A maker of farm machinery sells through country dealers to contract sprayers and growers. It needs a folding crop spraying quadcopter for terraces, wet fields and small plots that a tractor cannot enter. One operator works it all day from a pickup, flying, refilling and changing packs beside the field. A helper lends a hand with lifting. Dealers repair it with ordinary hand tools, so worn or broken parts must come off singly.

The aircraft meets spray chemicals, dust and full sun, and it is hosed down every evening. It must fly on the cased 44.4 V, 16 Ah packs that customers already own. Each pack measures 163 x 90 x 224 mm, weighs 4.4 kg, gives 240 A at most, ends in a QS8 plug and has a latch notch low in one broad side. Landings on rough ground are often hard, and the spray tips get knocked in loading.

| Need | Target or limit |
|---|---|
| Yearly volume | 2,000 |
| Liquid carried | 10 L (10 kg) |
| Mass with pack, tank empty | 21 kg at most |
| Folded for the pickup | within 1,600 x 700 mm, 750 mm high |
| Peak thrust to be carried | 150 N at each rotor |
| Flight on one pack, taking off full | 8 minutes |
| Spraying rate | at least 2 L/min |
| Turnround with fresh liquid and pack | 2 minutes, no tools |
| Hard landing, full | twice its weight on one side of the landing gear, or once its weight at one end of it, nothing bent |
| Knock at a spray tip | 50 N sideways, nothing bent |
| Dust and water | IP65 |
| Works cost without pack | under 2,000 euros |

## Design

**What it has to lift**

I budget 17.3 kg with the pack, but my first tally of pieces comes to 18.5 kg, so I size for that. With 10 kg of liquid it takes off at 28.5 kg, or 280 N, which is 70 N a rotor. The 150 N peak is then 2.1 times hover, enough to climb and to catch a gust.

Propellers of 762 mm turn slowly enough for direct drive, so there is no reducer to wear or seal. I estimate 2.5 N m at 3,000 rpm in hover and 5.4 N m at 4,390 rpm at peak thrust. A bought pod with an 81 x 20 mm stator gives 2.6 N m rated and 5.6 N m peak. It comes with its speed controller, two 12 x 28 x 8 mm bearings and a clamp for a 40 mm tube. Developing our own would not suit the cost aim. Hover takes 4 x 2.5 N m x 314 rad/s = 3.1 kW, or about 80 A from the pack at 88% efficiency.

**Arms that pass each other**

Each rotor stands 530 mm from its hinge. With the arms swept forward and back, front and rear rotors on one side are 808 mm apart, which leaves 46 mm between the discs. Open, the machine is far too wide for a pickup.

Arms that drop downward lose at once: the front hinges are 409 mm above the floor, and the arm is longer than that. I fold them level along the body instead. The hinges on one side are only 377 mm apart, so the folded arms overlap and need two levels. The rear arms lie 52 mm higher, which leaves 12 mm between the 40 mm tubes. The rear pair folds first, and each arm snaps into a moulded clip on the body.

At peak thrust the tube carries 150 N x 464 mm = 70 N m where the lock ends. A 40 x 37 mm carbon tube has a section modulus of 1,680 mm³, so it sees 41 MPa.

For the lock I weigh an over-centre latch against a screwed sleeve. A latch is quicker, but any wear becomes play at the rotor. The sleeve screws over two half shells, one bolted to the body and one bonded to the arm, and draws them together on a 10° cone. Its 48 x 4 mm thread has a lead angle of 1.6°, so it holds itself at rest; under vibration that is to be tested. The body's half is die-cast aluminium. Stainless bushes dowel it to the shoulder and carry the bolts' preload, so no nylon creeps under a bolt head.

**A ring round the tank**

The liquid belongs in the middle, or the trim changes as it is sprayed. That leaves a ring: a front tub for the electronics, a rear frame for the pack, and a beam down each side. Stacked carbon plates would be light, but they need a separate sealed box and many spacers. At 2,000 a year I can pay for moulds, so both ends are glass-filled PA6 with 3 mm walls. Draft, rounded inside corners and slides for the arm pockets come with that choice.

The beams are extruded 6063-T6, 30 x 50 mm and 282 mm long, with a 4 mm floor. M5 leg bolts clamp that floor, the moulding and the leg socket together. At 2.5 N m each pulls 2.5 N m / (0.2 x 5 mm) = 2.5 kN. A spacer carries the nut's load down inside the beam, and a plate spreads the head's load to 13 MPa on the plastic.

**Two minutes between flights**

A fixed tank filled in place costs minutes and spills over the electronics. I make the tank lift out, so that a second one can be filled during the flight. It is blown HDPE with a 2.5 mm wall, hangs by its shoulder on the beams and plugs into a self-sealing coupling.

A positive latch would tempt people to carry the whole aircraft by the tank handle. Two leaf springs hold the tank instead and let go at about 45 N, an estimate still to be tested. The pack drops into a 168 x 93 mm bay with foam pads and a finger catch.

**Spray where the air goes down**

A bar across the body would need its own folding joints. I hang a stem under each front pod with two nozzles 192 mm apart, so the gear folds with the arm and sprays into the downwash. Four tips at 0.57 L/min give 2.3 L/min, and a 5 L/min diaphragm pump has room for that. A 0.15 mm strainer in the tank protects it. An 8 mm hose runs under each front arm.

**Landing**

The hard landing puts 560 N along one skid, or 280 N at one end. The skid overhangs its tee by 162 mm, so a 20 x 1.5 mm aluminium tube (375 mm³) sees 121 MPa at the tee's mouth. The skid levers on its other leg, so the nearer one takes 280 N x 407 mm / 228 mm = 500 N. Made of the same tube, and even without help from its brace, it sees 500 N x 108 mm / 375 mm³ = 144 MPa. Aluminium in split moulded tees costs less than carbon, and a bent tube can be changed alone.

**Leads and water**

The main pair runs sleeved inside the left beam, plus and minus together, to a heavy-copper board in the tub. Motor leads run inside the arms with slack for the fold. The rear ones unplug inside the rear frame.

The canopy squeezes a channel seal from 3.2 to 2.4 mm, and the rear deck squeezes sponge from 3 to 2 mm. Membrane vents keep a cold hose from sucking water in, and drain valves empty the rear frame.

**Building and mending**

Beams go into the tub, then the rear frame goes on. The landing gear is built aside with its radars and bolted up, which clamps the ring. Stubs, arms, pods, booms, pump and electronics follow, then the covers, tank, pack and propellers. An arm comes off with its sleeve and one pin, once the covers above are lifted and its leads and, in front, its hose are freed. The strainer comes out through the drain.

**Check against the brief**

- Volume: moulds, extrusion and laser-cut sheet suit 2,000 a year.
- Liquid: I estimate 11 L in the tank; to be tested by filling.
- Mass: 18.5 kg by my tally, within 21 kg but over my own budget; to be weighed.
- Folded size: met, about 1,390 x 570 mm with the blades turned outward, and 663 mm high over the filler cap. The blades overhang both ends and need care in loading.
- Peak thrust: the tube holds, at 41 MPa against several hundred for such carbon. The motor isn't shown to: 4% of torque in hand is within my estimate's error, and at KV100 it turns only 4,440 rpm unloaded on 44.4 V, so a part-used pack won't give 150 N. A faster winding has to be worked out and its thrust measured; shoulders and locks are to be tested.
- Flight time: 80% of 16 Ah at 80 A is 9.6 minutes; to be tested.
- Spraying rate: met by the tips' rating, 2.3 L/min.
- Turnround: no tools needed; the two minutes are to be tested.
- Hard landing: the tubes hold, at 144 MPa against a yield of about 240 MPa; moulded sockets and tees are to be drop tested.
- Knock: the boom stem sees 50 N x 219 mm / 296 mm³ = 37 MPa, against the same yield; the nozzles, fork and flange are to be tested.
- IP65: to be tested.
- Customers' pack: it fits, with 2.5 mm a side across the bay and 3 mm in its depth, and a setting keeps its current limit. Four motors at their peak would take 252 A, more than the 240 A that it gives, before the 2 A of pump and electronics, so the flight controller eases all four together at 225 A. That leaves 15 A, and the current sensor errs by 3% of 300 A = 9 A at most. When all four peak at once, each still gets current for 150 N x (223 A / 252 A)^(2/3) = 138 N, about twice hover. How quickly the controller eases them is to be tested.
- Cost: not costed; a priced parts list is due before release. Bought pods, moulded ends and aluminium gear serve it.
- Repair: hand tools free the parts singly, except the glued arm and the welded tank, which are changed whole; the buyer has yet to be asked about that.
- Chemicals and sun: plastics, seals and hoses are still to be soaked and weathered.

Weak spots remain. Hover torque is only 4% under the motor's rating, so its heat in a full hover must be measured, and a larger motor fitted if it runs too hot. At peak thrust each motor draws about 63 A, over its plug's 60 A, so a larger plug is needed. There is no main fuse, because a blown one would drop the aircraft, so pulling the pack's plug is the only isolation. A shorted lead could set the pack on fire, so before release the plus lead needs a fuse at the pack's socket that carries every peak and blows only on a short. Its rating, the short-circuit current that it must break and a mount behind the battery bay have to be worked out, and it adds some weight and heat. The model doesn't yet have this fuse. A dirty tank catch will let go later than a clean one; its pull is to be measured dirty, and the leaf made thinner if the handle can lift the aircraft.

design.py (build123d, millimetres) builds the pieces and their assembly, and ends with product, the parts list, where each made piece names the folder of its shop programs. Its other words: bodies: what moves as one, the first standing still; joins: how the copies of a body hold; joints: a tree, each at 0 in the pose drawn; stops: copies that meet at the end of a range; cables: drawn only; order: each copy with the way it comes from, and how far; show: about six seconds of the product at work; slings: cloth or cord fast to two bodies; limbs: a latch, tab or flap that bends as part of its piece; yearly: how many are made in a year; spec: the ratings, loads, sizes and flows of such a product; drives: what moves each axis; tools: tool points with their payload; balances: it walks, flies, swims or balances. Part 1 of 5:

FILE: design.py
"""10-litre folding crop spraying quadcopter. Nose toward -y, the aircraft's left toward +x, origin between the four legs."""

import functools
import math

from build123d import *


SIDES = (1, -1)
WALL, RIB, COVER_WALL, BULKHEAD = 3, 1.8, 2, 2.2  # a bulkhead at its top
DRAFT, FINE_DRAFT, LEAST_DRAFT = 1, 0.6, 0.52
SHUT_OFF = 3.5  # the lean of an edge along which a mould's halves shut on each other
COVE, COVER_COVE, RIB_COVE = WALL / 2, COVER_WALL / 2, 0.8  # the radii of inside corners
SLIP, LEAD_IN = 0.25, 0.8  # the play of a tube in its socket before that is pinched, and the chamfer at the mouth
CLEAR = {3: 3.4, 4: 4.5, 5: 5.5, 6: 6.6}  # ISO 273 clearance holes
TAPPING_D, PILOT = 2.9, 2.4  # thread-forming screws and their holes
BOSS_D = {3: 7, 4: 9}  # bosses for brass inserts, which sit in holes of d + 1
GASKET, GASKET_GAP, GASKET_W = 3, 2, 4  # soft closed-cell sponge under the deck, as cut and as squeezed
CROWN, CROWN_GAP, LIP, LIP_H = 3.2, 2.4, 1.2, 2.6  # the canopy's channel seal: its crown as moulded and as squeezed, and the lips that straddle the rim
SHEET, BEND_R, SLIT = 2, 2, 1.5

# Arms. In an arm's frame u runs out along the tube from the hinge, and v points to the side to which it folds.
ARM_D, ARM_WALL, ARM_LENGTH = 40, 1.5, 530  # length from the hinge to the rotor
FRONT_HINGE, FRONT_SWEEP, FRONT_FOLD = (156, -198, 409), -22.5, 110.1
REAR_HINGE, REAR_SWEEP, REAR_FOLD = (155, 179, 461), 25.5, 111.2
PIN_OFFSET, PIN_D, PIN_HEAD_D, PIN_HEAD, PIN_THREAD, PIN_THREAD_LENGTH = 12, 8, 13, 2.4, 6, 11  # the pin's head and thread
PIN_SLOT, EYE_BORE = (1.5, 1.2), PIN_D + 0.1
SHOULDER_END, SHOULDER_FAR, SHOULDER_NEAR, SHOULDER_TOP, SHOULDER_BOTTOM = 20, -34, 25, 27, -29
POCKET_HALF, CHEEK, POCKET_BACK, POCKET_STEP = 21.4, 24.5, 143, 20
BUSH_D, BUSH_L, BUSH_FLANGE_D, BUSH_FLANGE, BUSH_TIGHT, BUSH_RECESS = 16, SHOULDER_TOP - POCKET_HALF, 18, 1, 0.08, PIN_HEAD_D + 0.5  # the brass bush in each cheek
STUB_TAIL, STUB_EDGE, STUB_BOLTS, STUB_BOSS_D = -16, -5, [(-11, -25.5), (11, -25.5)], 11
STUB_SEAT, STUB_GRIP, STUB_BUSH_D, STUB_BUSH_BORE, STUB_WELL = 21.2, 24.3, 10, 4.2, 12  # the fitted bush under each of a stub's four bolts, from and to
SPIGOT_D, SPIGOT_L, SPIGOT_PLAY = 6, 5, 0.03  # its spigot, in a reamed seat of the stub
SPIGOT_FLOOR, STUB_TAP_DRILL, STUB_TAP_END = STUB_SEAT - SPIGOT_L - 1, 3.3, 3  # below it an M4 thread, for a bolt with a locking patch
THREAD_D, THREAD_PITCH, THREAD_DEPTH, THREAD_FROM, THREAD_TO = 48, 4, 1.6, 23, 42  # under the sleeve
CONE_R, CONE_TIP_R, CONE_ANGLE, STUB_END, TAKE_UP = 21.9, 21.2, 10, 66, 3  # a taper seat, and how much further the sleeve can be drawn up it
SLEEVE_D, SLEEVE_END_D, SLEEVE_LENGTH, SLEEVE_FLUTES, SLEEVE_PARK = 54, 46, 58, 8, 98
ROOT_HEAD, ROOT_END, ROOT_BORE, ROOT_FLARE, EYE_D = 20, 70, 30.4, 3, 16
SHELL_FROM, GLUE_GAP, CROSS_PIN_AT, CROSS_PIN_D, CROSS_PIN_L = 25, 0.1, (47, 57), 4, 6  # the arm's half of thread and cone, under the sleeve
CROSS_HOLE = CROSS_PIN_D + 0.1  # with room for the glue
GROMMET_HOLE, GROMMET_D = 18, 21  # an XT60 plug passes the hole
ARM_BUNG_AT, ARM_BUNG_T = 420, 12
HOSE_D, SUCTION_D, HOSE_CLIP_AT, HOSE_DROP, HOSE_SCREW = 8, 12, 262, 30, 9.5

# Motor pods and propellers, from the rotor's axis at the height of the arm
POD_D, POD_BOTTOM, POD_COVER, POD_GROOVE, POD_SEAM, BELL_TOP = 88, -14, -20, -11, 10, 43
CLAMP_D, CLAMP_MOUTH, CLAMP_STOP, CLAMP_SCREWS = 45, -98, -56, [(x, s * 25) for x in (-90, -79) for s in SIDES]
KEY_SCREW_X, KEY_PAD, KEY_HOLE = -64, 23.5, 3.1  # a screw in each side of the neck enters the tube and sets the rotor upright
COVER_SCREW_R, CLAMP_BANDS = 35, (-96, -84.5, -73.5)
STATOR_D, STATOR_Z, STATOR_H, STATOR_SLOTS, MAGNETS = 81, 12.5, 20, 36, 42
AIR_GAP, SLOT_MOUTH, CAN_WALL, CAN_TOP, CAN_LAP = 0.4, 1.6, 1.7, 38, 5  # the steel can behind the magnets, and its lap on the bell
SHAFT_D, BEARING_D, BEARING_W, BEARING_Z = 12, 28, 8, (4, 23)  # 6001
PROP_D, PROP_PITCH, PIVOT_R, PIVOT_D, PIVOT_BUSH = 762, 229, 38, 6, 10
HUB_FOOT, HUB_H, HUB_W, HUB_BLOCK, HUB_PLATE, HUB_SCREWS, PILOT_D = 7.5, 18.5, 30, 36, 3, [(s * 8, t * 8) for s in SIDES for t in SIDES], 10
BLADE_WASHER, SPRING_GAP, BLADE_EYE_D, BLADE_FOLD, BLADE_STOPS = 1, 1, 24, 90, (112.5, 122)
SPRING_BORE, SPRING_D, SPRING_T, SPRING_FREE, SPRING_WAVES = 10.5, 18, 0.25, 1.4, 3
BLADE_ROWS = [(46, 17, 7.6, 0), (58, 19, 7.3, 1), (72, 34, 6.8, 7), (88, 60, 5.8, 15), (104, 64, 5.4, 16), (190, 53, 4.2, 12), (280, 41, 3.1, 8), (366, 28, 1.9, 4), (375, 25, 1.6, 4), (PROP_D / 2, 13, 1.2, 5)]  # radius, chord, thickness, set-back

# Body ring
FLOOR, SEAT = 372, 370
BEAM_X, BEAM_Z, BEAM_W, BEAM_H, BEAM_WALL, BEAM_R, BEAM_END = 103, 401, 30, 50, 2, 1, 141
BEAM_FLOOR, BEAM_PAD, BEAM_PAD_FROM = 4, 4.5, 15.5  # the wall that the leg bolts clamp, and the inner wall's two thick strips, which are tapped
BEAM_TOP, BEAM_BED = BEAM_Z + BEAM_H / 2, BEAM_Z - BEAM_H / 2 + BEAM_FLOOR
ROOF = BEAM_TOP + WALL
LEG_Y, BOLT_SPAN, LEAD_HOLE, BUSH_HOLE = 114, 38, 8, 10  # the holes for the leads pass a signal plug
BEAM_PLAY, BUNG_T, BUNG_GAP = 0.35, 5, 3.5  # a side, and over the beam; the foam at its end, as cut and as squeezed
TUNNEL_END = BEAM_END + BUNG_GAP
SPACER_D, SPACER_WALL, SPACER_PROUD = 8, 1.2, 1  # it stands proud of the socket's roof, so that a leg nut never lands on nylon
SPACER_HOLE, SPACER_L = SPACER_D + 0.6, ROOF + SPACER_PROUD - BEAM_BED
LEG_PLATE = (20, 11, 3)  # under a leg bolt's head
TUB_BACK, TUB_SIDE, TUB_RIM, TUB_WAIST = -86, 130, 447, -179
NOSE_TIP, NOSE_CORNER, NOSE_FOOT, SIDE_FOOT = (0, -315, 505), (89, -289), (0, -290, FLOOR), (99, -250, FLOOR)
PANEL_DEPTH, PANEL_BEVEL, CHEEK_X, CHEEK_TOP, CHEEK_DEPTH, VENT_X = 1.2, 6, 56, 436, 7, (73, 82)
CHIN_HALF, CHIN_BACK, CHIN_TOP = 55, -250, 388
FRONT_SHOULDER = [(104, -228), (126, -141)]  # where its two sides run into the tub
CANOPY_SCREWS, CANOPY_HOLES = [(48, -291), (104, -207), (119, -112), (52, -96)], (20, 29, 16, 18)  # how deep each boss is cored
# Behind the shoulders, under the covers: a bulkhead from side to side, a wall beside the board, cross ribs out to the tub's side and under the board
TUB_BULKHEAD, BULKHEAD_TOP, TUB_STRUT, TUB_STRINGER, TUB_RIB_TOP, TUB_CROSS_RIBS, FLOOR_RIB_TOP = -238, 460, (116, -225), 86.2, 440, (-207, -141.8), 404
CANOPY_PEAK, CANOPY_CORNER, SKIRT = (0, -161, 576), (74, -151, 558), 4
REAR_FRONT, REAR_SIDE, REAR_RIM = 85, 123, REAR_HINGE[2] + SHOULDER_TOP
REAR_CORNER, TAIL_ROOT, TAIL_CORNER, TAIL_TIP = (REAR_SIDE, 211), (61, 243), (55, 266), (0, 278)
REAR_SHOULDER = [(112, 214), (119, 125)]
BAY_HALF, BAY_BACK = 84, REAR_FRONT + 93  # battery bay 168 x 93
REAR_CROSS_RIBS, SKEW_RIB, REAR_BULKHEAD, MAIN_WINDOW = (123, 146), (121, 187), 212, (90, 102, 398, 422)  # the window passes the main leads with their lugs
DECK_EAVE, DECK_TOP, TAIL_TOP, DECK_WELL = 500, 516, 523, 498
DECK_SCREWS, WING_SCREWS = [(95, 110), (65, 190), (43, 257)], [(152, 157), (129, 206)]
DRAIN_D, DRAIN_AT = 6, [(97, 156), (-97, 156), (-40, 188), (0, 220)]  # at the low point of each room in the rear frame
SOCKET_Y, SOCKET_SCREW_X, SOCKET_SEAT, SOCKET_W, SOCKET_L, SOCKET_TOP = 196, 27, 484, 34, 15, 508
FLAP_X, FLAP_T, FLAP_NECK, FLAP_BUNG, FLAP_TOP, FLAP_TIGHT = 46, 2.5, 32, 57, 76, 0.4
CLIP_W, CLIP_BASE_W, CLIP_BASE, CLIP_REACH, CLIP_BORE, CLIP_JAW, CLIP_BARB = 23, 37, 3.4, 62.7, 41.6, 4, (11.8, 3.7)
CLIP_SCREWS = [(s * 15, z) for z in (-25, -57) for s in SIDES]
HIGH_CLIP_Y, LOW_CLIP_Y = -112, 107
PILASTER_W, BLIND_HOLE, PARTITION_HOLE = 6, 6, 7.4  # behind a wall, for the inserts of clips and partition
PARTITION_HALF, PARTITION_Z, PARTITION_SCREWS = 110, (428, 470), [(93, 440), (93, 463)]
SHELF_Z, SHELF_Y, SHELF_FLANGE = 346, (86, 146), 120
SLOT_L, SLOT_W, SLOT_PITCH = 28, 7, 50
# The battery's catch, about its two screws; the hook points along -y
CATCH_H, CATCH_SPAN, CATCH_WEB, CATCH_FACE, CATCH_T, CATCH_ROOT, CATCH_HOOK, CATCH_GIVE = 14, 14, 3, -7, 3, -12, (-58, -46), 7.5
CATCH_REACH, CATCH_BITE, BATTERY_CATCH_X = 11, 3.5, 50
GUIDE_PAD, BATTERY_SIZE = (14, 40, 4), (163, 90, 224)
BATTERY_Y = REAR_FRONT + 0.7 + BATTERY_SIZE[1] / 2  # its pads press it against the partition
BATTERY_CATCH = (BATTERY_CATCH_X, BATTERY_Y + BATTERY_SIZE[1] / 2 + CATCH_REACH, FLOOR)
ROLLER_D, ROLLER_L, ROLLER_PIN, ROLLER_PIN_L, ROLLER_PLATE, ROLLER_SCREW_Z, ROLLER_WINDOW = 10, 17, 3, 26, 3, 18, (26.6, 14.6)
ROLLER_X, SUNK_D = BEAM_X - BEAM_W / 2, 6.72  # in the beam's inner face; the head of an ISO 10642 M3
ROLLER_BORE, ROLLER_EYE, WINDOW_R = ROLLER_PIN + 0.2, ROLLER_PIN + 0.15, 3
# The tank's catch, a leaf spring beside each roller: where its screws stand on the beam, and the length and lean of its foot, arm, ramp and tail
LEAF_AT, LEAF_SPAN, LEAF_W, LEAF_T, LEAF_R, LEAF_TOP, LEAF_RUNS = (25, 18), 8, 16, 0.5, 2, 4, [(9, 0), (27, 8), (7.5, 45), (5.5, -55)]
LEAF_PRELOAD, LEAF_GIVE = 3, 6  # degrees: how much further it is bent than it sits, and how far the tank can press it back
BEAM_SCREWS = [*[(0, s * ROLLER_SCREW_Z) for s in SIDES], *[(LEAF_AT[0] + s * LEAF_SPAN / 2, LEAF_AT[1]) for s in SIDES]]

# Electronics bay
BOARD_Z, BOARD_T, BOARD_Y, BOARD_W, BOARD_L = 410, 2, -166, 160, 128  # under the canopy
BOARD_TOP = BOARD_Z + BOARD_T
TRAY_Y, TRAY_W, TRAY_L, TRAY_RIM, TRAY_TOP, TRAY_SCREW_X = (-201, -131), 88, 66, 3, 440, 34
POWER_SOCKETS = [(s * 62, y) for s in SIDES for y in (-215, -204, -193, -139, -128, -117)]
POLE_PITCH, POWER_SOCKET_H, POWER_PLUG_H = 7.2, 16, 14  # XT60
TERMINAL_X, TERMINAL_Y, TERMINAL_PITCH, TERMINAL_H = 66, (-151, -166), 14, 9  # plus and minus side by side, so that the main leads enclose no loop
TERMINALS = [(TERMINAL_X + s * TERMINAL_PITCH / 2, y) for y in TERMINAL_Y for s in SIDES]
PAD_SIZE, PAD_T = (30, 24), 3
BREATHER_AT, BREATHER_D, BREATHER_T, BREATHER_HOLES = (66, -113), 29, 0.3, [(0, 0), (7, 0), (-7, 0), (3.5, 6), (-3.5, 6), (3.5, -6), (-3.5, -6)]  # in the tub's floor
AIR_SIZE, AIR_Z, AERIAL_SIZE, AERIAL_AT = (46, 30, 14), 438, (10, 50, 1), (28, 452)  # the radio and its two aerials, inside the nose
COMPASS_SCREW, COMPASS_Z, COMPASS_SIZE, COMPASS_EAR = (12, -299), 486, (32, 22, 9), 3  # high in the nose, where the leads' field is 4 uT in hover
CAMERA_Y, CAMERA_SCREW_X = -263, 25
ANTENNA_AT, ANTENNA_SCREW_SPAN, POST_D, POST_FOOT, POST_H, ANTENNA_D, ANTENNA_H = (-15, -2), 29, 12, 4.4, 54, 23, 53
STUD_D, STUD_L = 6, 12  # the antenna's stud

# Leads, and their places in seals and beams
MAIN_D, MOTOR_D, SUPPLY_D, THIN_D, GRIP = 6.5, 4.5, 3.5, 2.5, 0.88  # 8 AWG, 12 AWG, six cores of 22 AWG, 18 AWG or signal cable; a seal's hole as a share of its lead
POWER_WAY, SIGNAL_WAY, PUMP_WAYS = (3.4, -2.2), (2.2, 3.6), [(-3.5, 0), (0, 3.5), (3.5, 0)]  # across and up
LANE, MAIN_Z, MOTOR_Z, RADAR_Z = 8.4, (412, 391), {1: 392, -1: 400, 0: 396}, {-1: 388, 1: 385}  # the lanes lie on either side of the leg bolts
SLEEVING_D, SLEEVING_L, COUPLER_AT = 8, 290, (103.7, 172, 414.5)  # on the main leads in the beam; where a rear arm's leads unplug

# Landing gear
TUBE_D, TUBE_WALL, SOCKET_D, LEG_SPLAY = 20, 1.5, 26.5, 20
SKID_Z, SKID_LENGTH, SKID_CHAMFER, FOAM_D, FOAM_LENGTH, BRACE_Z = 18, 586, 0.5, 36, 146, 141
LEG_AXIS = (SEAT - SKID_Z) / math.cos(math.radians(LEG_SPLAY))
SKID_X = BEAM_X + LEG_AXIS * math.sin(math.radians(LEG_SPLAY))
BRACE_X = BEAM_X + (SEAT - BRACE_Z) * math.tan(math.radians(LEG_SPLAY))
LEG_LENGTH, LEG_STOP, BRACE_LENGTH = 340, 12, 340  # the tubes' ends in their sockets
FLANGE_T, SOCKET_DEPTH, EAR_OFFSET, EAR_D, EAR_HALF = 5, 58, 16, 9, 6
SOCKET_EARS, TEE_EAR, TEE_W, BRACE_EAR, BRACE_PINCH, BRACE_SEAT, SKID_SEAT = (-32, -50), 34, 34, 37, 21.5, 12.5, 13
NUT_SEAT, TEE_SCREW_AT, TEE_SCREW_SEAT, PEG_D = 4, -8, 14, 4  # a pinch nut's pocket, the screw that pins a tee to its leg, a saddle's peg
RADAR_W, RADAR_H, RADAR_T, RADAR_REACH, RADAR_TILT, RADAR_SCREWS, RADAR_LEAD_Z, RADAR_PORT = 84, 76, 19, 34, 11, [(s * 18, z) for s in SIDES for z in (24, 52)], 38, 12
SADDLE_X, SADDLE_W, SADDLE_SPAN, SADDLE_FOOT = 28, 14, 32, 4.5

# Tank
TANK_WALL, TANK_ROUND = 2.5, 7  # the wall
COLUMN_HALF, COLUMN_FRONT, COLUMN_BACK, COLUMN_CHAMFER, COLUMN_FOOT, SUMP_Z, SUMP_Y = 82, -82, 80, 22, 232, 214, 6
GROOVE_HALF, GROOVE_DEPTH, GROOVE_TOP = 38, 33, 436
TANK_STEP, TANK_TAIL = (-12, 596), (COLUMN_BACK, 562)
SCOOP_FRONT, SCOOP_Z, SCOOP_DEPTH = -58, 496, 9  # the sunk facet in each side of the shoulder
NECK_AT, NECK_TILT, NECK_D, NECK_HEIGHT, NECK_THREAD, NECK_PITCH = (0, -99, 603), 14, 104, 44, 21, 3  # the thread
CAP_D, CAP_H, CAP_LOBES, LOBE_DEPTH, SEAL_BORE, SEAL_D, SEAL_T, SEAL_GAP = 115, 24, 12, 2.8, 92, NECK_D - 0.4, 2, 1.6
RING_Z, RING_H, RING_EAR, RING_GAP, RING_HALF, KNUCKLE, RING_WINDOW = 11, 11, 60, 6.4, 7.5, 4.4, (8, 26, 14.5, 18.5)
HANDLE_W, FOOT_Z, FOOT_INSET, FOOT_INNER = 24, 190, 1.6, (37, 42)
SUMP_HOLE, SUMP_BORE, SUMP_THREAD, SUMP_PITCH, SUMP_END, DRAIN_CAP_TOP = 32, 27, 36, 2, -15, -4  # the outlet, from the tank's floor
STRAINER_D, STRAINER_RIM, STRAINER_TOP, SCREEN, DIP_LOOP = 24, (29.5, 2), 30, 0.15, 540  # the dip hose's loop pays out 90 mm, so that the strainer comes out on it
COUPLING_HOLE, COUPLING_Y, COUPLING_SCREW, COUPLING_FLOAT = 20, -65, (21, 420), 2.6
PLUG_THREAD, PLUG_PITCH, PLUG_BOSS, PLUG_SEAL, PLUG_SEAL_GAP = 16, 1.5, (-2, 8), 1.5, 1.2  # the coupling's plug in its boss, from the groove's top
NOTCH_DEPTH, NOTCH_FRONT, NOTCH_FLOOR = 4.5, -36, 1.5  # for the catches, behind the beams

# Spray gear; the booms in the pod's frame
PUMP_Z, PUMP_PORT_Y, PUMP_FEET, PUMP_MOUNT = 346, -236, [(s * 29, y) for s in SIDES for y in (-184, -150)], 3  # feet and mounts
LINE_X, LINE_Z, METER_Y, TEE_Y = 62, 355, -190, -134
METER_SCREWS, FLOOR_GROMMET = [(LINE_X + s * 16, METER_Y) for s in SIDES], (-14, -108)
FLANGE_SCREWS, FLANGE_BOTTOM, STEM_SOCKET_END = [(s * 13, t * 13) for s in SIDES for t in SIDES], -37, -73
STEM_D, STEM_END, STEM_CLIP_Z, STEM_HOSE, STEM_SCREW_Z, STEM_PAD = 18, -182, -137, 19, (-62, -166), 13
FORK_TOP, FORK_BOTTOM, FORK_Y, FORK_W, NOZZLE_X, NOZZLE_D, EYE_Z = -155, -185, 14, 14, 96, 14, (-198, -220)
FORK_TEE, TEE_HOLES, FITTING_D, FITTING_LEG, ELBOW_MOUTH, COLLAR_H = (0, STEM_HOSE, -167), [(s * 9.5, 8) for s in SIDES], 13, 18, 11, 3.5


# ---------------------------------------------------------------- shapes that many pieces are drawn with


def slope(angle):
    return math.tan(math.radians(angle))


def polar(r, angle):
    return r * math.cos(math.radians(angle)), r * math.sin(math.radians(angle))


def paired(points):
    """The points and their mirror images about x = 0."""
    return [(s * p[0], *p[1:]) for s in SIDES for p in points]


def rect(x0, x1, y0, y1):
    return [(x0, y0), (x1, y0), (x1, y1), (x0, y1)]


def anticlockwise(points):
    return list(points) if sum(a[0] * b[1] - a[1] * b[0] for a, b in zip(points, [*points[1:], points[0]])) > 0 else list(points)[::-1]


def shrunk(points, by):
    """The outline with every side moved inward."""
    corners = [Vector(*p) for p in anticlockwise(points)]
    inward = [Vector(0, 0, 1).cross(b - a).normalized() for a, b in zip(corners, corners[1:] + corners[:1])]
    moved = [p + (m + n) * (by / (1 + m.dot(n))) for p, m, n in zip(corners, inward[-1:] + inward, inward)]
    return [(p.X, p.Y) for p in moved]


def prism(points, z0, z1, draft=0, on=Plane.XY):
    """The outline at z0, drawn to z1 and narrowing by the draft."""
    ends = ((anticlockwise(points), z0), (shrunk(points, abs(z1 - z0) * slope(draft)), z1))
    foot, top = ([on.from_local_coords((*p, z)) for p in outline] for outline, z in ends)
    sides = zip(foot, foot[1:] + foot[:1], top[1:] + top[:1], top)
    return Solid(Shell([Face(Wire.make_polygon(corners)) for corners in (foot, top, *sides)]))


def post(at, d, z0, z1, draft=0, on=Plane.XY):
    """A round boss or hole of diameter d at z0, narrowing by the draft toward z1."""
    base, length = Plane(on.from_local_coords((*at, z0)), x_dir=on.x_dir, z_dir=on.z_dir * (z1 - z0)), abs(z1 - z0)
    return Solid.make_cone(d / 2, d / 2 - length * slope(draft), length, base) if draft else Solid.make_cylinder(d / 2, length, base)


def block(x0, x1, y0, y1, z0, z1):
    return Solid.make_box(abs(x1 - x0), abs(y1 - y0), abs(z1 - z0), Plane((min(x0, x1), min(y0, y1), min(z0, z1))))


def turned(profile, on=Plane.XY):
    """The profile (radius, z) revolved about the plane's z."""
    face = Face(Wire.make_polygon([on.from_local_coords((r, 0, z)) for r, z in profile]))
    return Solid.revolve(face, 360, Axis(on.origin, on.z_dir))


ALONG_X = Plane.YZ  # sketch (y, z), drawn along +x
ALONG_Y = Plane.XZ  # sketch (x, z), drawn along -y


def facet(a, b, c):
    """The plane through three corners that run anticlockwise seen from outside."""
    a, b, c = Vector(a), Vector(b), Vector(c)
    return Plane(a, x_dir=b - a, z_dir=(b - a).cross(c - a))


def upright(a, b, z, lean=0):
    """The wall through the plan line a to b at height z, outside to the right; a positive lean tips it inward at the top."""
    along = (Vector(*b[:2]) - Vector(*a[:2])).normalized()
    return Plane((*a[:2], z), x_dir=along, z_dir=Vector(along.Y, -along.X, slope(lean)))


def leaning(a, b, lean):
    """The wall that stands on the sloping line a to b, outside to the right, tipped inward at the top."""
    along = (Vector(*b[:2]) - Vector(*a[:2])).normalized()
    return facet(a, b, Vector(b) + Vector(-along.Y * slope(lean), along.X * slope(lean), 1))


def above(z):
    return Plane((0, 0, z), z_dir=(0, 0, -1))


def below(z):
    return Plane((0, 0, z))


def facing(origin, normal):
    return Plane(origin, z_dir=normal)


def symmetric(*planes):
    return [facing((s * p.origin.X, p.origin.Y, p.origin.Z), (s * p.z_dir.X, p.z_dir.Y, p.z_dir.Z)) for s in SIDES for p in planes]


def faceted(planes, inset=0, ends=()):
    """What lies inside all the planes, each moved in by inset, and inside the ends as they stand."""
    body = block(-450, 450, -450, 450, -300, 800)
    for plane in [*(p.offset(-inset) for p in planes), *ends]:
        body = body.split(plane, Keep.BOTTOM)
    return body.solid()


def height_on(plane, x, y):
    return plane.origin.Z - ((x - plane.origin.X) * plane.z_dir.X + (y - plane.origin.Y) * plane.z_dir.Y) / plane.z_dir.Z


def seat_on(plane, point):
    """The plane with its origin at the foot of the point."""
    return Plane(Vector(point) - plane.z_dir * (Vector(point) - plane.origin).dot(plane.z_dir), x_dir=plane.x_dir, z_dir=plane.z_dir)


def clipped(cell, outline):
    """The part of a cell that lies inside a convex outline."""
    edge = anticlockwise(outline)
    for a, b in zip(edge, edge[1:] + edge[:1]):
        side = [(b[0] - a[0]) * (p[1] - a[1]) - (b[1] - a[1]) * (p[0] - a[0]) for p in cell]
        kept = []
        for p, q, s, t in zip(cell, cell[1:] + cell[:1], side, side[1:] + side[:1]):
            kept += [p] * (s >= 0)
            if s * t < 0:
                kept.append(tuple(u + (v - u) * s / (s - t) for u, v in zip(p, q)))
        cell = kept
    return [p for p, q in zip(cell, cell[1:] + cell[:1]) if math.dist(p, q) > 0.8]


def cells(outline, xs, ys, least=2.4):
    """The cells between ribs at xs and ys inside a convex outline, without those too narrow for the mould's steel."""
    found = [clipped(rect(x0 + RIB / 2, x1 - RIB / 2, y0 + RIB / 2, y1 - RIB / 2), outline) for x0, x1 in zip(xs, xs[1:]) for y0, y1 in zip(ys, ys[1:])]
    sides = lambda c: list(zip(c, c[1:] + c[:1]))
    return [c for c in found if len(c) > 2 and 2 * abs(sum(a[0] * b[1] - a[1] * b[0] for a, b in sides(c))) / sum(math.dist(a, b) for a, b in sides(c)) > least * 1.5]


def both_ways(points, half, on=Plane.XY, draft=DRAFT):
    """The outline drawn to each side of a mould's parting."""
    return prism(points, 0, half, draft, on).fuse(prism(points, 0, -half, draft, on))


def peg(at, d, half, on=Plane.XY):
    """A round boss to each side of a mould's parting."""
    return post(at, d, 0, half, DRAFT, on).fuse(post(at, d, 0, -half, DRAFT, on))


def tube_seat(d, stop, mouth, on=Plane.XY, beyond=1):
    """The seat for a tube of diameter d, from its stop out through a chamfered mouth."""
    r, s = (d + SLIP) / 2, math.copysign(1, mouth - stop)
    return turned([(0, stop), (r, stop), (r, mouth - s * LEAD_IN), (r + LEAD_IN, mouth), (r + LEAD_IN, mouth + s * beyond), (0, mouth + s * beyond)], on)


def nut_pocket(at, depth=6):
    """For an M3 nut that bears at a point and stands out along +y."""
    return prism([polar(3.3, a) for a in range(0, 360, 60)], 0, depth, -DRAFT, Plane(at, z_dir=(0, 1, 0)))


def countersink(on):
    """For an ISO 10642 M3 whose head lies flush with the plane."""
    return turned([(0, 0), (SUNK_D / 2, 0), (CLEAR[3] / 2, (CLEAR[3] - SUNK_D) / 2), (CLEAR[3] / 2, -WALL), (0, -WALL)], on)


def chamfered(half_x, half_y, corner):
    return [(s * x, t * y) for s, t in ((1, -1), (1, 1), (-1, 1), (-1, -1)) for x, y in ((half_x, half_y - corner), (half_x - corner, half_y))[:: s * t]]


def cut(*shapes):
    add(list(shapes), mode=Mode.SUBTRACT)


def rounded(room, radius):
    """The room with all its edges rounded, so that it leaves no sharp inside corner in the piece that it is cut from."""
    return room.solid().offset_3d([], -radius, kind=Kind.INTERSECTION).offset_3d([], radius)


def coved(body, radius):
    """The body with its own inside corners rounded."""
    return rounded(body, -radius)


def whole(half):
    return half.fuse(half.mirror(Plane.YZ))


def plan(hinge, sweep, u, v):
    """Where a point of a left arm's frame lies in plan."""
    c, s = polar(1, sweep)
    v = -v if sweep > 0 else v
    return hinge[0] + u * c - v * s, hinge[1] + u * s + v * c


# ---------------------------------------------------------------- body ring

RIM_SLOPE = facet((0, TUB_WAIST, TUB_RIM), (-1, TUB_WAIST, TUB_RIM), NOSE_TIP)
CORNER = (*NOSE_CORNER, height_on(RIM_SLOPE, *NOSE_CORNER))
WAIST = (TUB_SIDE, TUB_WAIST, TUB_RIM)
NOSE = facet(CORNER, NOSE_TIP, NOSE_FOOT)
TUB_CHEEK = facet(WAIST, CORNER, SIDE_FOOT)
TUB_FLANK = upright(WAIST, (TUB_SIDE, TUB_BACK), TUB_RIM, -FINE_DRAFT)
TUB_END = upright((1, TUB_BACK), (-1, TUB_BACK), TUB_RIM, -FINE_DRAFT)
TUB_OUTLINE = [NOSE_TIP[:2], NOSE_CORNER, WAIST[:2], (TUB_SIDE, TUB_BACK), (-TUB_SIDE, TUB_BACK), (-TUB_SIDE, TUB_WAIST), (-NOSE_CORNER[0], NOSE_CORNER[1])]
REAR_FLANK = upright((REAR_SIDE, REAR_FRONT), REAR_CORNER, REAR_RIM, -FINE_DRAFT)
REAR_END = upright((-1, REAR_FRONT), (1, REAR_FRONT), REAR_RIM, -FINE_DRAFT)
REAR_QUARTER = upright(REAR_CORNER, TAIL_ROOT, REAR_RIM, -5)
TAIL_SIDE = upright(TAIL_ROOT, TAIL_CORNER, REAR_RIM, -4)
TAIL_FACE = upright(TAIL_CORNER, TAIL_TIP, REAR_RIM, -9)
REAR_BILGE = facet((122, 150, FLOOR), (56, 238, 404), (119, 209, 424))
TAIL_UNDER = facet((1, BAY_BACK, FLOOR), (0, BAY_BACK, FLOOR), (0, 262, 397))
BAY_SIDE, BAY_END = upright((BAY_HALF, 0), (BAY_HALF, 1), REAR_RIM, FINE_DRAFT), upright((1, BAY_BACK), (-1, BAY_BACK), REAR_RIM, FINE_DRAFT)
LEFT = facing((0, 0, 0), (-1, 0, 0))
FRONT_GROMMET = seat_on(TUB_CHEEK, (*plan(FRONT_HINGE, FRONT_SWEEP, -31, -6), FRONT_HINGE[2]))
REAR_GROMMET = seat_on(REAR_FLANK, (REAR_SIDE, 172, REAR_HINGE[2]))
ANTENNA = plan(FRONT_HINGE, FRONT_SWEEP, *ANTENNA_AT)
ANTENNA_SCREWS = [plan(FRONT_HINGE, FRONT_SWEEP, ANTENNA_AT[0], ANTENNA_AT[1] + s * ANTENNA_SCREW_SPAN / 2) for s in SIDES]
DRAINS = [seat_on(floor, (x, y, height_on(floor, x, y))) for x, y in DRAIN_AT for floor in [TAIL_UNDER if y > BAY_BACK else above(FLOOR)]]
TUB_SPRUE, REAR_SPRUE = (0, -116), (0, BAY_BACK + 6)


def clip_plane(flank, y, z, up, side=1):
    """A parking clip's frame: x out from the flank, z from its screws toward its jaws, which lie at height z."""
    normal = Vector(side * flank.z_dir.X, 0, flank.z_dir.Z)
    foot = seat_on(flank, (flank.origin.X + CLIP_REACH, y, z)).origin
    return Plane((side * foot.X, foot.Y, foot.Z), x_dir=normal, z_dir=normal.cross(Vector(0, side * up, 0)))


CLIPS = [clip_plane(*where, side) for where in ((TUB_FLANK, HIGH_CLIP_Y, REAR_HINGE[2], 1), (REAR_FLANK, LOW_CLIP_Y, FRONT_HINGE[2], -1)) for side in SIDES]


def clip_holes(clip):
    """The middles (y, z) of a left clip's four screws; the pair nearer to its jaws comes first."""
    return [tuple(clip.from_local_coords((0, *p)))[1:] for p in CLIP_SCREWS]


def leg_bolts(end):
    return [(BEAM_X, end * LEG_Y + s * BOLT_SPAN / 2) for s in SIDES]


def catch_screws(at):
    return [(at[0] + s * CATCH_SPAN / 2, at[1]) for s in SIDES]


def over_rim(lift=0):
    """All that lies above the tub's rim, raised by lift."""
    return prism([(-400, height_on(RIM_SLOPE, 0, -400) + lift), (TUB_WAIST, TUB_RIM + lift), (50, TUB_RIM + lift), (50, 700), (-400, 700)], -300, 300, on=ALONG_X)


def canopy_seat(x, y):
    """Height of the boss under a canopy screw."""
    return round(max(TUB_RIM, height_on(RIM_SLOPE, x, y)))


def insert_hole(at, top, depth=9):
    return post(at, 4, top + 1, top - depth)


def boss_core(at, height):
    # Hollows a tall boss from below
    return post(at, 4.4 + height * 2 * slope(FINE_DRAFT), FLOOR - 1, FLOOR + height, FINE_DRAFT)


def rib(start, end, top, foot, thick=1.2, draft=FINE_DRAFT):
    """An upright rib between two points of the plan, thickening downward."""
    across = Vector(0, 0, thick / 2).cross((Vector(end) - Vector(start)).normalized())
    return prism([tuple(Vector(p) + across * s)[:2] for p, s in ((start, 1), (start, -1), (end, -1), (end, 1))], top, foot, -draft)


def bulkhead(start, end, top, foot=FLOOR):
    """A rib that carries an arm's moment."""
    return rib(start, end, top, foot, BULKHEAD, LEAST_DRAFT)


def pilaster(start, inward, top, hole=BLIND_HOLE):
    """Stands on a beam socket's roof against a wall, from whose outer face it starts."""
    return rib(start, tuple(Vector(start) + Vector(inward) * (hole + 1.2)), top + PILASTER_W / 2, ROOF - 1, PILASTER_W, LEAST_DRAFT)


def gusset(x, profile):
    """A rib along y with the profile (y, z)."""
    ys, zs = zip(*profile)
    return rib((x, min(ys) - 1), (x, max(ys) + 1), max(zs), min(zs)) & prism(profile, x - 3, x + 3, on=ALONG_X)


def shoulder_outline(hinge, sweep, roots):
    corner = [(SHOULDER_END - 6, SHOULDER_FAR - 1.5), (SHOULDER_END - 1.5, SHOULDER_FAR + 1.5), (SHOULDER_END, SHOULDER_FAR + 6), (SHOULDER_END, SHOULDER_NEAR)]
    return [roots[0], *(plan(hinge, sweep, *p) for p in corner), roots[1]]


def pocket_room(hinge, sweep, roots):
    """The room for stub and arm root; it opens outward and toward the middle of the ship, and draws along x."""
    z, end, out = hinge[2], 1 if sweep > 0 else -1, Vector(*polar(1, sweep))
    cheeks = [facing((*hinge[:2], z + s * POCKET_HALF), Vector(0, 0, s) - out * slope(FINE_DRAFT)) for s in SIDES]
    far = upright(*shoulder_outline(hinge, sweep, roots)[:2][::-end], z + SHOULDER_TOP, -FINE_DRAFT).offset(-WALL)
    step = facing((POCKET_BACK, hinge[1] - end * POCKET_STEP, 0), (-slope(2), -end, 0))
    return faceted([*cheeks, far, facing((POCKET_BACK, 0, 0), (-1, 0, 0))]).fuse(faceted([*cheeks, far, step, facing((100, 0, 0), (-1, 0, 0))]))


def stub_bolts(hinge, sweep):
    return [plan(hinge, sweep, *b) for b in STUB_BOLTS]


def shoulder(hinge, sweep, roots, screws, body, flank, drilled):
    """A shoulder on a body's flank, with its pocket, its ribbed cheeks and the seats of the pin's bushes; the seats of the stub's bushes are cored small, and reamed in line from the pin's."""
    z, end, outline = hinge[2], 1 if sweep > 0 else -1, shoulder_outline(hinge, sweep, roots)
    frame = Plane((*hinge[:2], 0), x_dir=(*polar(1, sweep), 0), z_dir=(0, 0, 1))
    grid = cells([tuple(frame.to_local_coords(Vector(*p)))[:2] for p in shrunk(outline, WALL)], range(-60, 37, 12), [*range(-60, 13, 12), 30, 60])
    pin, bolts = plan(hinge, sweep, 0, PIN_OFFSET), stub_bolts(hinge, sweep)
    web = clipped(rect(flank + 0.1, POCKET_BACK - WALL, *sorted((0, hinge[1] - end * (POCKET_STEP + WALL)))), shrunk(outline, WALL))
    ribbed = ((z + SHOULDER_TOP, z + CHEEK), (z + SHOULDER_BOTTOM, z - CHEEK))
    with BuildPart() as part:
        add(prism(outline, z + SHOULDER_TOP, z + SHOULDER_BOTTOM, FINE_DRAFT))
        rings = [post(p, d, plate, face, DRAFT) for face, plate in ribbed for p, d in ((pin, BUSH_FLANGE_D + 5), *((b, STUB_WELL + 3.5) for b in bolts))]
        rings += [post(p, BOSS_D[3], z + CHEEK, z + SHOULDER_TOP, DRAFT) for p in screws]
        cut(Compound([prism(c, face, plate, DRAFT, frame) for face, plate in ribbed for c in grid]).cut(*rings))
        cut(*[post(pin, BUSH_FLANGE_D + 0.3, z + s * (SHOULDER_TOP - BUSH_FLANGE), z + s * 40, -DRAFT) for s in SIDES], *[post(b, STUB_WELL, *ends, DRAFT) for b in bolts for ends in ribbed])
        pocket = pocket_room(hinge, sweep, roots).cut(body) & block(0, 200, hinge[1] - 60, hinge[1] + 60, 0, 600)
        cut(rounded(pocket, COVE), rounded(prism(shrunk(web, -WALL * slope(FINE_DRAFT)), z + SHOULDER_TOP + WALL, z - CHEEK + WALL, FINE_DRAFT), COVE), body)
        cut(post(pin, BUSH_D, z - 40, z + 40), *[post(b, STUB_BUSH_D if drilled else STUB_BUSH_D - 2, z - 40, z + 40) for b in bolts], *[post(p, 4, z, z + 40) for p in screws])
    return part.part


def beam_tunnel(end):
    """The socket for a side beam, drawn along y. The leg bolts draw the beam down on a straight land, and two ribs in the roof guide it in; a window in the end wall lets the cables out."""
    on = Plane((BEAM_X, 0, BEAM_Z), x_dir=(1, 0, 0), z_dir=(0, end, 0))
    half_w, half_h, ramp = BEAM_W / 2 + BEAM_PLAY, BEAM_H / 2, LEG_Y - BOLT_SPAN / 2 - SPACER_HOLE / 2
    side_view = Plane((BEAM_X, 0, BEAM_Z), x_dir=(0, end, 0), z_dir=(end, 0, 0))
    land = lambda s, gap, x0, x1: prism([(TUNNEL_END, s * (half_h + gap)), (ramp, s * (half_h + gap)), (ramp - 3, s * (half_h + 1)), (ramp - 3, s * (half_h + 3)), (TUNNEL_END, s * (half_h + 3))], x0, x1, on=side_view)
    lands = [land(-1, 0, BEAM_WALL - BEAM_W / 2, BEAM_W / 2 - BEAM_WALL), land(1, BEAM_PLAY, -7, 7), *[land(1, 0, s * 5.5, s * 6.5) for s in SIDES]]
    window = prism(rect(BEAM_WALL - BEAM_W / 2, BEAM_W / 2 - BEAM_WALL, BEAM_WALL - half_h, half_h - BEAM_WALL), TUNNEL_END - 1, TUNNEL_END + 8, DRAFT, on)
    return rounded(prism(rect(-half_w, half_w, -half_h - 0.05, half_h + BEAM_PLAY + 0.05), TUNNEL_END, 40, -LEAST_DRAFT, on), BEAM_R).cut(*lands).fuse(window)


def leg_bolt_holes(end):
    """A close hole in a beam socket's floor, and room for the spacer in its roof."""
    return [hole for p in leg_bolts(end) for hole in (post(p, CLEAR[5], SEAT - 1, BEAM_Z), post(p, SPACER_HOLE, BEAM_Z, ROOF + 5))]


def sunk_panel(wall, edges, ends=()):
    """A panel sunk in a wall, with a bevel along each of the edges that bound it."""
    bevels = []
    for edge in edges:
        across = (edge.z_dir - wall.z_dir * edge.z_dir.dot(wall.z_dir)).normalized()
        start = wall.origin + across * ((edge.origin - wall.origin).dot(edge.z_dir) / across.dot(edge.z_dir))
        bevels.append(facing(start - wall.z_dir * 0.2, across * (PANEL_DEPTH - 0.2) - wall.z_dir * PANEL_BEVEL))
    return faceted([wall.offset(-PANEL_DEPTH).reverse(), *edges, *bevels, *ends])


def cheek_notch(grow=0):
    """The recess at each lower corner of the nose."""
    y = NOSE_TIP[1] + (NOSE_CORNER[1] - NOSE_TIP[1]) * CHEEK_X / NOSE_CORNER[0]
    start = seat_on(NOSE, (CHEEK_X, y, CHEEK_TOP)).origin
    notch = faceted([NOSE.offset(-CHEEK_DEPTH).reverse(), facing(start, (-0.85, 0.5, 0.16)), facing(start, (0, 0.7, 0.7))], -grow)
    return notch if grow else rounded(notch, COVE)


def chin_notch(grow=0):
    """The recess that takes the camera."""
    sides = symmetric(upright((CHIN_HALF, -400), (CHIN_HALF, 0), CHIN_TOP, 3), facing((CHIN_HALF - 8, 0, CHIN_TOP), (1, 0, 1)))
    notch = faceted([*sides, upright((1, CHIN_BACK), (-1, CHIN_BACK), CHIN_TOP, 3), below(CHIN_TOP)], -grow)
    return notch if grow else rounded(notch, COVE)


@functools.cache
def tub_form(inset=0):
    """The tub's left half, carried on above its rim."""
    return faceted([NOSE, TUB_CHEEK, TUB_FLANK, TUB_END, above(FLOOR)], inset, [below(540), LEFT]).cut(cheek_notch(inset), chin_notch(inset))


def over_shoulder():
    """Fills out the tub's leaning wall above the front shoulder, so that the rim stays whole and the shoulder's ribs draw upward."""
    outline = shrunk(shoulder_outline(FRONT_HINGE, FRONT_SWEEP, FRONT_SHOULDER), (SHOULDER_TOP - CHEEK) * slope(SHUT_OFF))
    plumb = faceted([leaning(CORNER, WAIST, FINE_DRAFT), upright(WAIST, (TUB_SIDE, TUB_BACK), TUB_RIM, FINE_DRAFT)])
    return (prism(outline, FRONT_HINGE[2] + CHEEK, 500, -SHUT_OFF) & plumb).cut(tub_form(1))


def high_clip_holes(start):
    # For the clip's two upper inserts, and one under each that cores its pilaster
    return [post((y, z - drop), d, start, TUB_SIDE - BLIND_HOLE, on=ALONG_X) for y, z in clip_holes(CLIPS[0])[:2] for drop, d in ((0, 4), (5.5, 3))]


TUB_GRID_FLOOR = BEAM_X + BEAM_W / 2 + WALL + BEAM_PLAY


def tub_room():
    """The room inside the tub, between its beam sockets, bulkheads and ribs."""
    knee, root = (TUB_STRINGER, TUB_BULKHEAD), BULKHEAD / 2 + (TUB_RIB_TOP - ROOF - 2) * slope(LEAST_DRAFT)
    inner, far, near = TUB_STRINGER - root, -TUNNEL_END - WALL, TUB_CROSS_RIBS[1] - root
    socket = prism([(inner, 0), (inner, far), (TUB_GRID_FLOOR, far), (TUB_GRID_FLOOR, near), (140, near), (140, 0)], ROOF + 2, FLOOR, -LEAST_DRAFT)
    # the shoulder's moment goes into a bulkhead, and by cross ribs into the wall beside the board and the ribs under it
    behind = [(-20, TUB_BULKHEAD), knee, TUB_STRUT, (200, -200), (200, 0), (-20, 0)]
    front, back = (prism(shrunk(behind, s * BULKHEAD / 2), BULKHEAD_TOP, FLOOR, s * LEAST_DRAFT) for s in (-1, 1))
    ribs = [front.cut(back), bulkhead((TUB_STRINGER, TUB_BULKHEAD - 0.5), (TUB_STRINGER, TUB_CROSS_RIBS[1] + BULKHEAD / 2), TUB_RIB_TOP)]
    ribs += [bulkhead((TUB_STRINGER, y), (TUB_SIDE, y), TUB_RIB_TOP) for y in TUB_CROSS_RIBS]
    ribs += [bulkhead((-1, y), (TUB_STRINGER, y), FLOOR_RIB_TOP) for y in (*TRAY_Y, BOARD_Y)]
    # a gusset behind the nose carries the compass's boss
    ribs.append(gusset(COMPASS_SCREW[0], [(-320, COMPASS_Z), (-286, COMPASS_Z), (-268, CHIN_TOP), (-320, CHIN_TOP)]))
    return rounded(whole(tub_form(WALL).cut(socket, *ribs)), COVE)

@functools.cache
def make_front_tub(drilled=True):
    inside, high, pump_feet = tub_form(2), clip_holes(CLIPS[0]), [p for p in PUMP_FEET if p[0] > 0]
    with BuildPart() as tub:
        add(tub_form())
        cut(tub_room())
        # sunk nose panel inside a raised frame with a chamfered corner, and two vent grooves in each cheek
        cut(sunk_panel(NOSE, [RIM_SLOPE.offset(-9), facing((79, 0, CORNER[2]), (1, 0, slope(DRAFT)))], [above(FLOOR - 1)]))
        cut(faceted([facing(CORNER, NOSE.z_dir + TUB_CHEEK.z_dir).offset(-1).reverse(), RIM_SLOPE.offset(-6)]))
        for x in VENT_X:
            cut(faceted([NOSE.offset(-CHEEK_DEPTH - PANEL_DEPTH).reverse(), *(facing((x + s * 2, 0, CHEEK_TOP), (s, 0, slope(DRAFT))) for s in SIDES), below(CHEEK_TOP - 14)]))
        add(over_shoulder())
        # beam socket: ribbed on top round two nuts, and on the outer side round two screw bosses
        side_grid = cells(rect(-BEAM_END + 1, TUB_BACK - 4, FLOOR + 4, BEAM_TOP), [-145, -127, HIGH_CLIP_Y, -97, -80], [370, 389, 404, 415, 430])
        top_grid = cells(rect(BEAM_X - BEAM_W / 2, TUB_SIDE - 4 - COVE, 2 - BEAM_END, TUB_BACK - 3.6 - COVE), [80, 94, 112, 130], [-150, -123, -LEG_Y, -105, -80])
        cut(Compound([rounded(prism(c, TUB_SIDE + 1, TUB_GRID_FLOOR, DRAFT, ALONG_X), RIB_COVE) for c in side_grid]).cut(*[post(p, 7.5, TUB_GRID_FLOOR, TUB_SIDE + 1, DRAFT, ALONG_X) for p in high[2:]]))
        cut(*[prism(c, ROOF + 2, ROOF, DRAFT) for c in top_grid], post(leg_bolts(-1)[0], 10.8, ROOF, ROOF + 2 + COVE, -DRAFT))
        add([post((BEAM_X, -LEG_Y), 26, FLOOR + 0.5, SEAT, 3), *[post(p, 16, FLOOR + 0.5, SEAT, 3) for p in leg_bolts(-1)]])
        cut(turned([(6.5, SEAT), (11, SEAT), (10.8, FLOOR), (6.7, FLOOR)], Plane((BEAM_X, -LEG_Y))))
        # bosses for canopy, compass, board and pump
        bosses = [post(p, BOSS_D[3], canopy_seat(*p), ROOF if p == CANOPY_SCREWS[2] else FLOOR, -0.55) for p in CANOPY_SCREWS]
        bosses += [post(COMPASS_SCREW, BOSS_D[3], COMPASS_Z, CHIN_TOP, -0.55), rib(CANOPY_SCREWS[3], (CANOPY_SCREWS[3][0], TUB_BACK), TUB_RIB_TOP, FLOOR)]
        bosses += [pilaster((TUB_SIDE, y), (-1, 0), z) for y, z in high[:2]]
        add([b & inside for b in bosses])
        cut(beam_tunnel(-1))
        add([*[post((TRAY_SCREW_X, y), BOSS_D[3], BOARD_Z, FLOOR + 1, -FINE_DRAFT) for y in TRAY_Y], *[post(p, BOSS_D[4], FLOOR + 11, FLOOR + 1, -DRAFT) for p in pump_feet]])
        cut(over_rim(-CROWN_GAP / 2).cut(*[post(p, BOSS_D[3] + 1, canopy_seat(*p), 400) for p in CANOPY_SCREWS]))
        cut(*[insert_hole(p, canopy_seat(*p), depth) for p, depth in zip(CANOPY_SCREWS, CANOPY_HOLES)], *[insert_hole((TRAY_SCREW_X, y), BOARD_Z) for y in TRAY_Y], *[post(p, 5, FLOOR - 1, FLOOR + 8.5) for p in pump_feet],
            insert_hole(COMPASS_SCREW, COMPASS_Z, 18), *[boss_core(p, 54) for p in CANOPY_SCREWS[1::2]], *[boss_core((TRAY_SCREW_X, y), 24) for y in TRAY_Y],
            *leg_bolt_holes(-1), post((BEAM_X, -LEG_Y), LEAD_HOLE, SEAT - 1, BEAM_Z),
            *high_clip_holes(TUB_SIDE + 1), *[post(p, PILOT, TUB_SIDE + 1, TUB_GRID_FLOOR, on=ALONG_X) for p in high[2:]],
            post((CAMERA_SCREW_X, CAMERA_Y), CLEAR[3], CHIN_TOP - 1, CHIN_TOP + 4), post(COUPLING_SCREW, CLEAR[3], -TUB_BACK - 1, -TUB_BACK + 5, on=ALONG_Y))
        # the barometer's static port, under a membrane
        with Locations(BREATHER_AT), Locations(*BREATHER_HOLES):
            cut(post((0, 0), 4, FLOOR - 1, FLOOR + WALL + 1))
        if drilled:
            cut(post((0, 0), GROMMET_HOLE, 1, -WALL - 1, on=FRONT_GROMMET))
        add(shoulder(FRONT_HINGE, FRONT_SWEEP, FRONT_SHOULDER, ANTENNA_SCREWS, tub_form(), TUB_SIDE, drilled).cut(post(ANTENNA, 7, FRONT_HINGE[2], TUB_RIM)))
        mirror(about=Plane.YZ)
        add([post(TUB_SPRUE, 9, FLOOR + 0.5, SEAT, 3), *[post(p, 6.5, FLOOR + 11, FLOOR + 1, -DRAFT) for p in METER_SCREWS]])
        cut(post((0, CAMERA_Y), LEAD_HOLE, CHIN_TOP - 1, CHIN_TOP + 4), post(FLOOR_GROMMET, GROMMET_HOLE, FLOOR - 1, FLOOR + 4), post((LINE_X, METER_Y), LEAD_HOLE, FLOOR - 1, FLOOR + 4), *[post(p, PILOT, FLOOR - 1, FLOOR + 9) for p in METER_SCREWS])
    return tub.part


def bay(grow=0):
    """The battery bay, which widens downward."""
    room = faceted([BAY_SIDE, BAY_END], -grow)
    return room if grow else rounded(room, COVE)


@functools.cache
def rear_form(inset=0, top=REAR_RIM):
    """The rear frame's left half."""
    main = faceted([REAR_FLANK, REAR_END, REAR_QUARTER, REAR_BILGE, TAIL_UNDER, above(FLOOR)], inset, [below(top), LEFT, facing((0, 245, 0), (0, 1, 0))])
    tail = faceted([TAIL_SIDE, TAIL_FACE, REAR_BILGE, TAIL_UNDER], inset, [below(top), LEFT, facing((0, 228, 0), (0, -1, 0))])
    return main.fuse(tail).cut(bay(inset))


def main_window():
    """In the skew rib; the nose of the beam socket's slide forms it."""
    return prism(rect(*MAIN_WINDOW), -TUNNEL_END, -SKEW_RIB[1] - 2, LEAST_DRAFT, ALONG_Y)


def rear_room():
    """The room inside the rear frame, between its beam sockets, bulkheads and gussets."""
    top = REAR_RIM - 1
    socket = prism(rect(0, 140, 0, REAR_CROSS_RIBS[1] + BULKHEAD / 2 + (top - ROOF) * slope(LEAST_DRAFT)), ROOF, FLOOR, -LEAST_DRAFT)
    # the shoulder's moment goes by cross ribs into the bay's walls and the beam socket, and by a bulkhead to the other shoulder
    ribs = [bulkhead((BAY_HALF, y), (REAR_SIDE, y), top, ROOF - 1) for y in REAR_CROSS_RIBS]
    ribs += [bulkhead((BAY_HALF - 2, BAY_BACK + 1.5), SKEW_RIB, top), bulkhead((-1, REAR_BULKHEAD), (REAR_SIDE, REAR_BULKHEAD), top)]
    ribs += [gusset(x, [(y + 9, REAR_RIM - 3), (y - 8, REAR_RIM - 3), (max(y - 42, REAR_BULKHEAD), FLOOR), (y + 9, FLOOR)]) for x, y in ((14, 276), (78, 234))]
    return rounded(whole(rear_form(WALL, REAR_RIM + 5).cut(socket, *ribs)), COVE)


@functools.cache
def make_rear_frame(drilled=True):
    inside, grid_floor, low = rear_form(2), BEAM_X + BEAM_W / 2 + 2.8, clip_holes(CLIPS[2])
    catch = catch_screws(BATTERY_CATCH)
    with BuildPart() as frame:
        add(rear_form())
        cut(rear_room())
        # sunk panels on the quarter and the tail
        brow, edge = below(REAR_RIM - 15), lambda x, s: facing((x, 0, REAR_RIM), (s, 0, slope(DRAFT)))
        cut(sunk_panel(REAR_QUARTER, [brow, edge(106, 1)], [edge(64, -1)]))
        cut(sunk_panel(TAIL_FACE, [brow, edge(47, 1)], [edge(-1, -1)]))
        # the beam socket's ribbed side
        side_grid = cells(rect(REAR_FRONT + 5, 124, FLOOR + 4, 418), [80, 101, 113, 130], [370, 390, 404, 425])
        cut(*[prism(c, REAR_SIDE + 1, grid_floor, DRAFT, ALONG_X) for c in side_grid])
        # bosses for deck, power socket, clip and partition
        bosses = [post(p, BOSS_D[3], REAR_RIM, ROOF - 1 if p[1] < BEAM_END else FLOOR, -0.55) for p in DECK_SCREWS]
        bosses += [post((SOCKET_SCREW_X, SOCKET_Y), BOSS_D[3], SOCKET_SEAT, FLOOR, -0.55)]
        bosses += [*[pilaster((REAR_SIDE, y), (-1, 0), z) for y, z in low if z > REAR_HINGE[2]], pilaster((PARTITION_SCREWS[1][0], REAR_FRONT), (0, 1), PARTITION_SCREWS[1][1], PARTITION_HOLE)]
        add([b & inside for b in bosses])
        cut(beam_tunnel(1), main_window())
        cut(*[insert_hole(p, REAR_RIM) for p in DECK_SCREWS], insert_hole((SOCKET_SCREW_X, SOCKET_Y), SOCKET_SEAT), *[boss_core(p, 62) for p in ((SOCKET_SCREW_X, SOCKET_Y), DECK_SCREWS[1])],
            *leg_bolt_holes(1), post((BEAM_X, LEG_Y), LEAD_HOLE, SEAT - 1, BEAM_Z),
            *[post(p, 4, REAR_SIDE + 1, REAR_SIDE - BLIND_HOLE, on=ALONG_X) for p in low], *[post(p, 4, -REAR_FRONT + 1, -REAR_FRONT - PARTITION_HOLE, on=ALONG_Y) for p in PARTITION_SCREWS])
        if drilled:
            cut(post((0, 0), GROMMET_HOLE, 1, -WALL - 1, on=REAR_GROMMET))
        add(shoulder(REAR_HINGE, REAR_SWEEP, REAR_SHOULDER, WING_SCREWS, rear_form(), REAR_SIDE, drilled))
        mirror(about=Plane.YZ)
        add([post(REAR_SPRUE, 8, FLOOR + 4, FLOOR, 3), *[post(p, BOSS_D[3] + 2, FLOOR + 5, FLOOR, DRAFT) for p in catch], *[post(p, BOSS_D[3] + 3.5, FLOOR + 11, FLOOR + 5, -DRAFT) for p in catch]])
        cut(*[post(p, 4, FLOOR - 1, FLOOR + 8) for p in catch])
        if drilled:
            cut(*[post((0, 0), DRAIN_D, 1, -WALL - 0.5, on=floor) for floor in DRAINS])
    return frame.part


def raised(point, by):
    return (*point[:2], point[2] + by)


def canopy_facets():
    tip, corner, waist, back = (raised(p, SKIRT) for p in (NOSE_TIP, CORNER, WAIST, (TUB_SIDE, TUB_BACK, TUB_RIM)))
    skirt = [leaning(a, b, DRAFT) for a, b in ((NOSE_TIP, CORNER), (CORNER, WAIST), (WAIST, back))]
    return [*symmetric(*skirt, facet(tip, corner, CANOPY_PEAK), facet(corner, waist, CANOPY_CORNER), facet(waist, back, CANOPY_CORNER)), CANOPY_BACK, upright((1, TUB_BACK), (-1, TUB_BACK), TUB_RIM, DRAFT)]


CANOPY_BACK = facet((1, TUB_BACK, TUB_RIM + SKIRT), (-1, TUB_BACK, TUB_RIM + SKIRT), CANOPY_PEAK)
WELL_D, WELL_HOLE = 7.5, 4  # screw wells in the covers: screw and sealing washer float 0.5 each way, as two long mouldings shrink unlike


def screw_well(at, seat, hole=WELL_HOLE):
    """The boss that a cover's screw well stands in, and its hollow."""
    return post(at, WELL_D + 3, seat, 600, -DRAFT), post(at, WELL_D, seat + COVER_WALL, 600, -DRAFT).fuse(post(at, hole, seat - 1, seat + 3))


def make_canopy():
    outer = faceted(canopy_facets(), ends=[above(400)])
    wells = [screw_well(p, canopy_seat(*p)) for p in paired(CANOPY_SCREWS)]
    with BuildPart() as canopy:
        add(outer & over_rim(CROWN_GAP / 2))
        cut(faceted(canopy_facets(), COVER_WALL + COVER_COVE, [above(400)]).offset_3d([], COVER_COVE))
        add([boss & faceted(canopy_facets(), 1) for boss, _ in wells])
        cut(*[hollow for _, hollow in wells])
    return canopy.part


def gasket_inside(inset):
    return faceted([*symmetric(NOSE, TUB_CHEEK, TUB_FLANK), TUB_END], inset, [above(430), below(520)])


def make_canopy_gasket():
    """A channel that straddles the tub's rim; the canopy's edge squeezes its crown by a quarter."""
    with BuildPart() as gasket:
        add(prism(shrunk(TUB_OUTLINE, -LIP), 430, 520) & over_rim(-CROWN / 2 - LIP_H))
        cut(over_rim(CROWN / 2), gasket_inside(WALL + LIP))
        cut(prism(shrunk(TUB_OUTLINE, 0.1), 430, 520).cut(over_rim(-CROWN / 2), rounded(gasket_inside(WALL - 0.1), COVE)))
    return gasket.part


def deck_outline():
    wing = shoulder_outline(REAR_HINGE, REAR_SWEEP, REAR_SHOULDER)
    (x0, y0), (x1, y1) = wing[-2:]
    left = [(BAY_HALF, BAY_BACK), (BAY_HALF, REAR_FRONT), (REAR_SIDE, REAR_FRONT), (REAR_SIDE, y1 + (y0 - y1) * (REAR_SIDE - x1) / (x0 - x1)), *wing[-2:0:-1], (116.5, 214.4), TAIL_ROOT, TAIL_CORNER]
    return [*left, TAIL_TIP, *((-x, y) for x, y in left[::-1])]


def deck_form(inset=0):
    """Ridge, tail and the two wings, less the well round the power socket and the tail's recess."""
    ridge = faceted([*symmetric(upright((REAR_SIDE, 0), (REAR_SIDE, 1), DECK_EAVE, 38), upright(REAR_CORNER, TAIL_ROOT, DECK_EAVE, 20)), below(DECK_TOP)], inset)
    tail = faceted([*symmetric(upright((60, 0), (60, 1), DECK_TOP, 45), upright(TAIL_CORNER, TAIL_TIP, REAR_RIM + 6, 40)), upright((-1, 214), (1, 214), DECK_TOP, 30), below(TAIL_TOP)], inset)
    wings = faceted(symmetric(facet((REAR_SIDE, 128, 498), (184, 167, 493.5), (REAR_SIDE, 186, 500)), facet((REAR_SIDE, 186, 500), (175, 190, 494.5), (REAR_SIDE, 215, 495))), inset, [facing((0, 122, 0), (0, -1, 0)), facing((0, 222, 0), (0, 1, 0))])
    well = faceted([*symmetric(upright((BAY_HALF + 2, BAY_BACK), (55, 212), DECK_WELL, -8)), upright((1, 210), (-1, 210), DECK_WELL, -12), above(DECK_WELL), facing((0, BAY_BACK - 3, 0), (0, -1, 0))], -inset)
    recess = faceted([*symmetric(upright((22, 0), (22, 1), 503, -8)), upright((-1, 252), (1, 252), 503, -12), above(503)], -inset)
    return prism(shrunk(deck_outline(), inset), REAR_RIM + GASKET_GAP - bool(inset), 530, DRAFT).intersect(ridge.fuse(tail, wings)).solid().cut(well, recess)
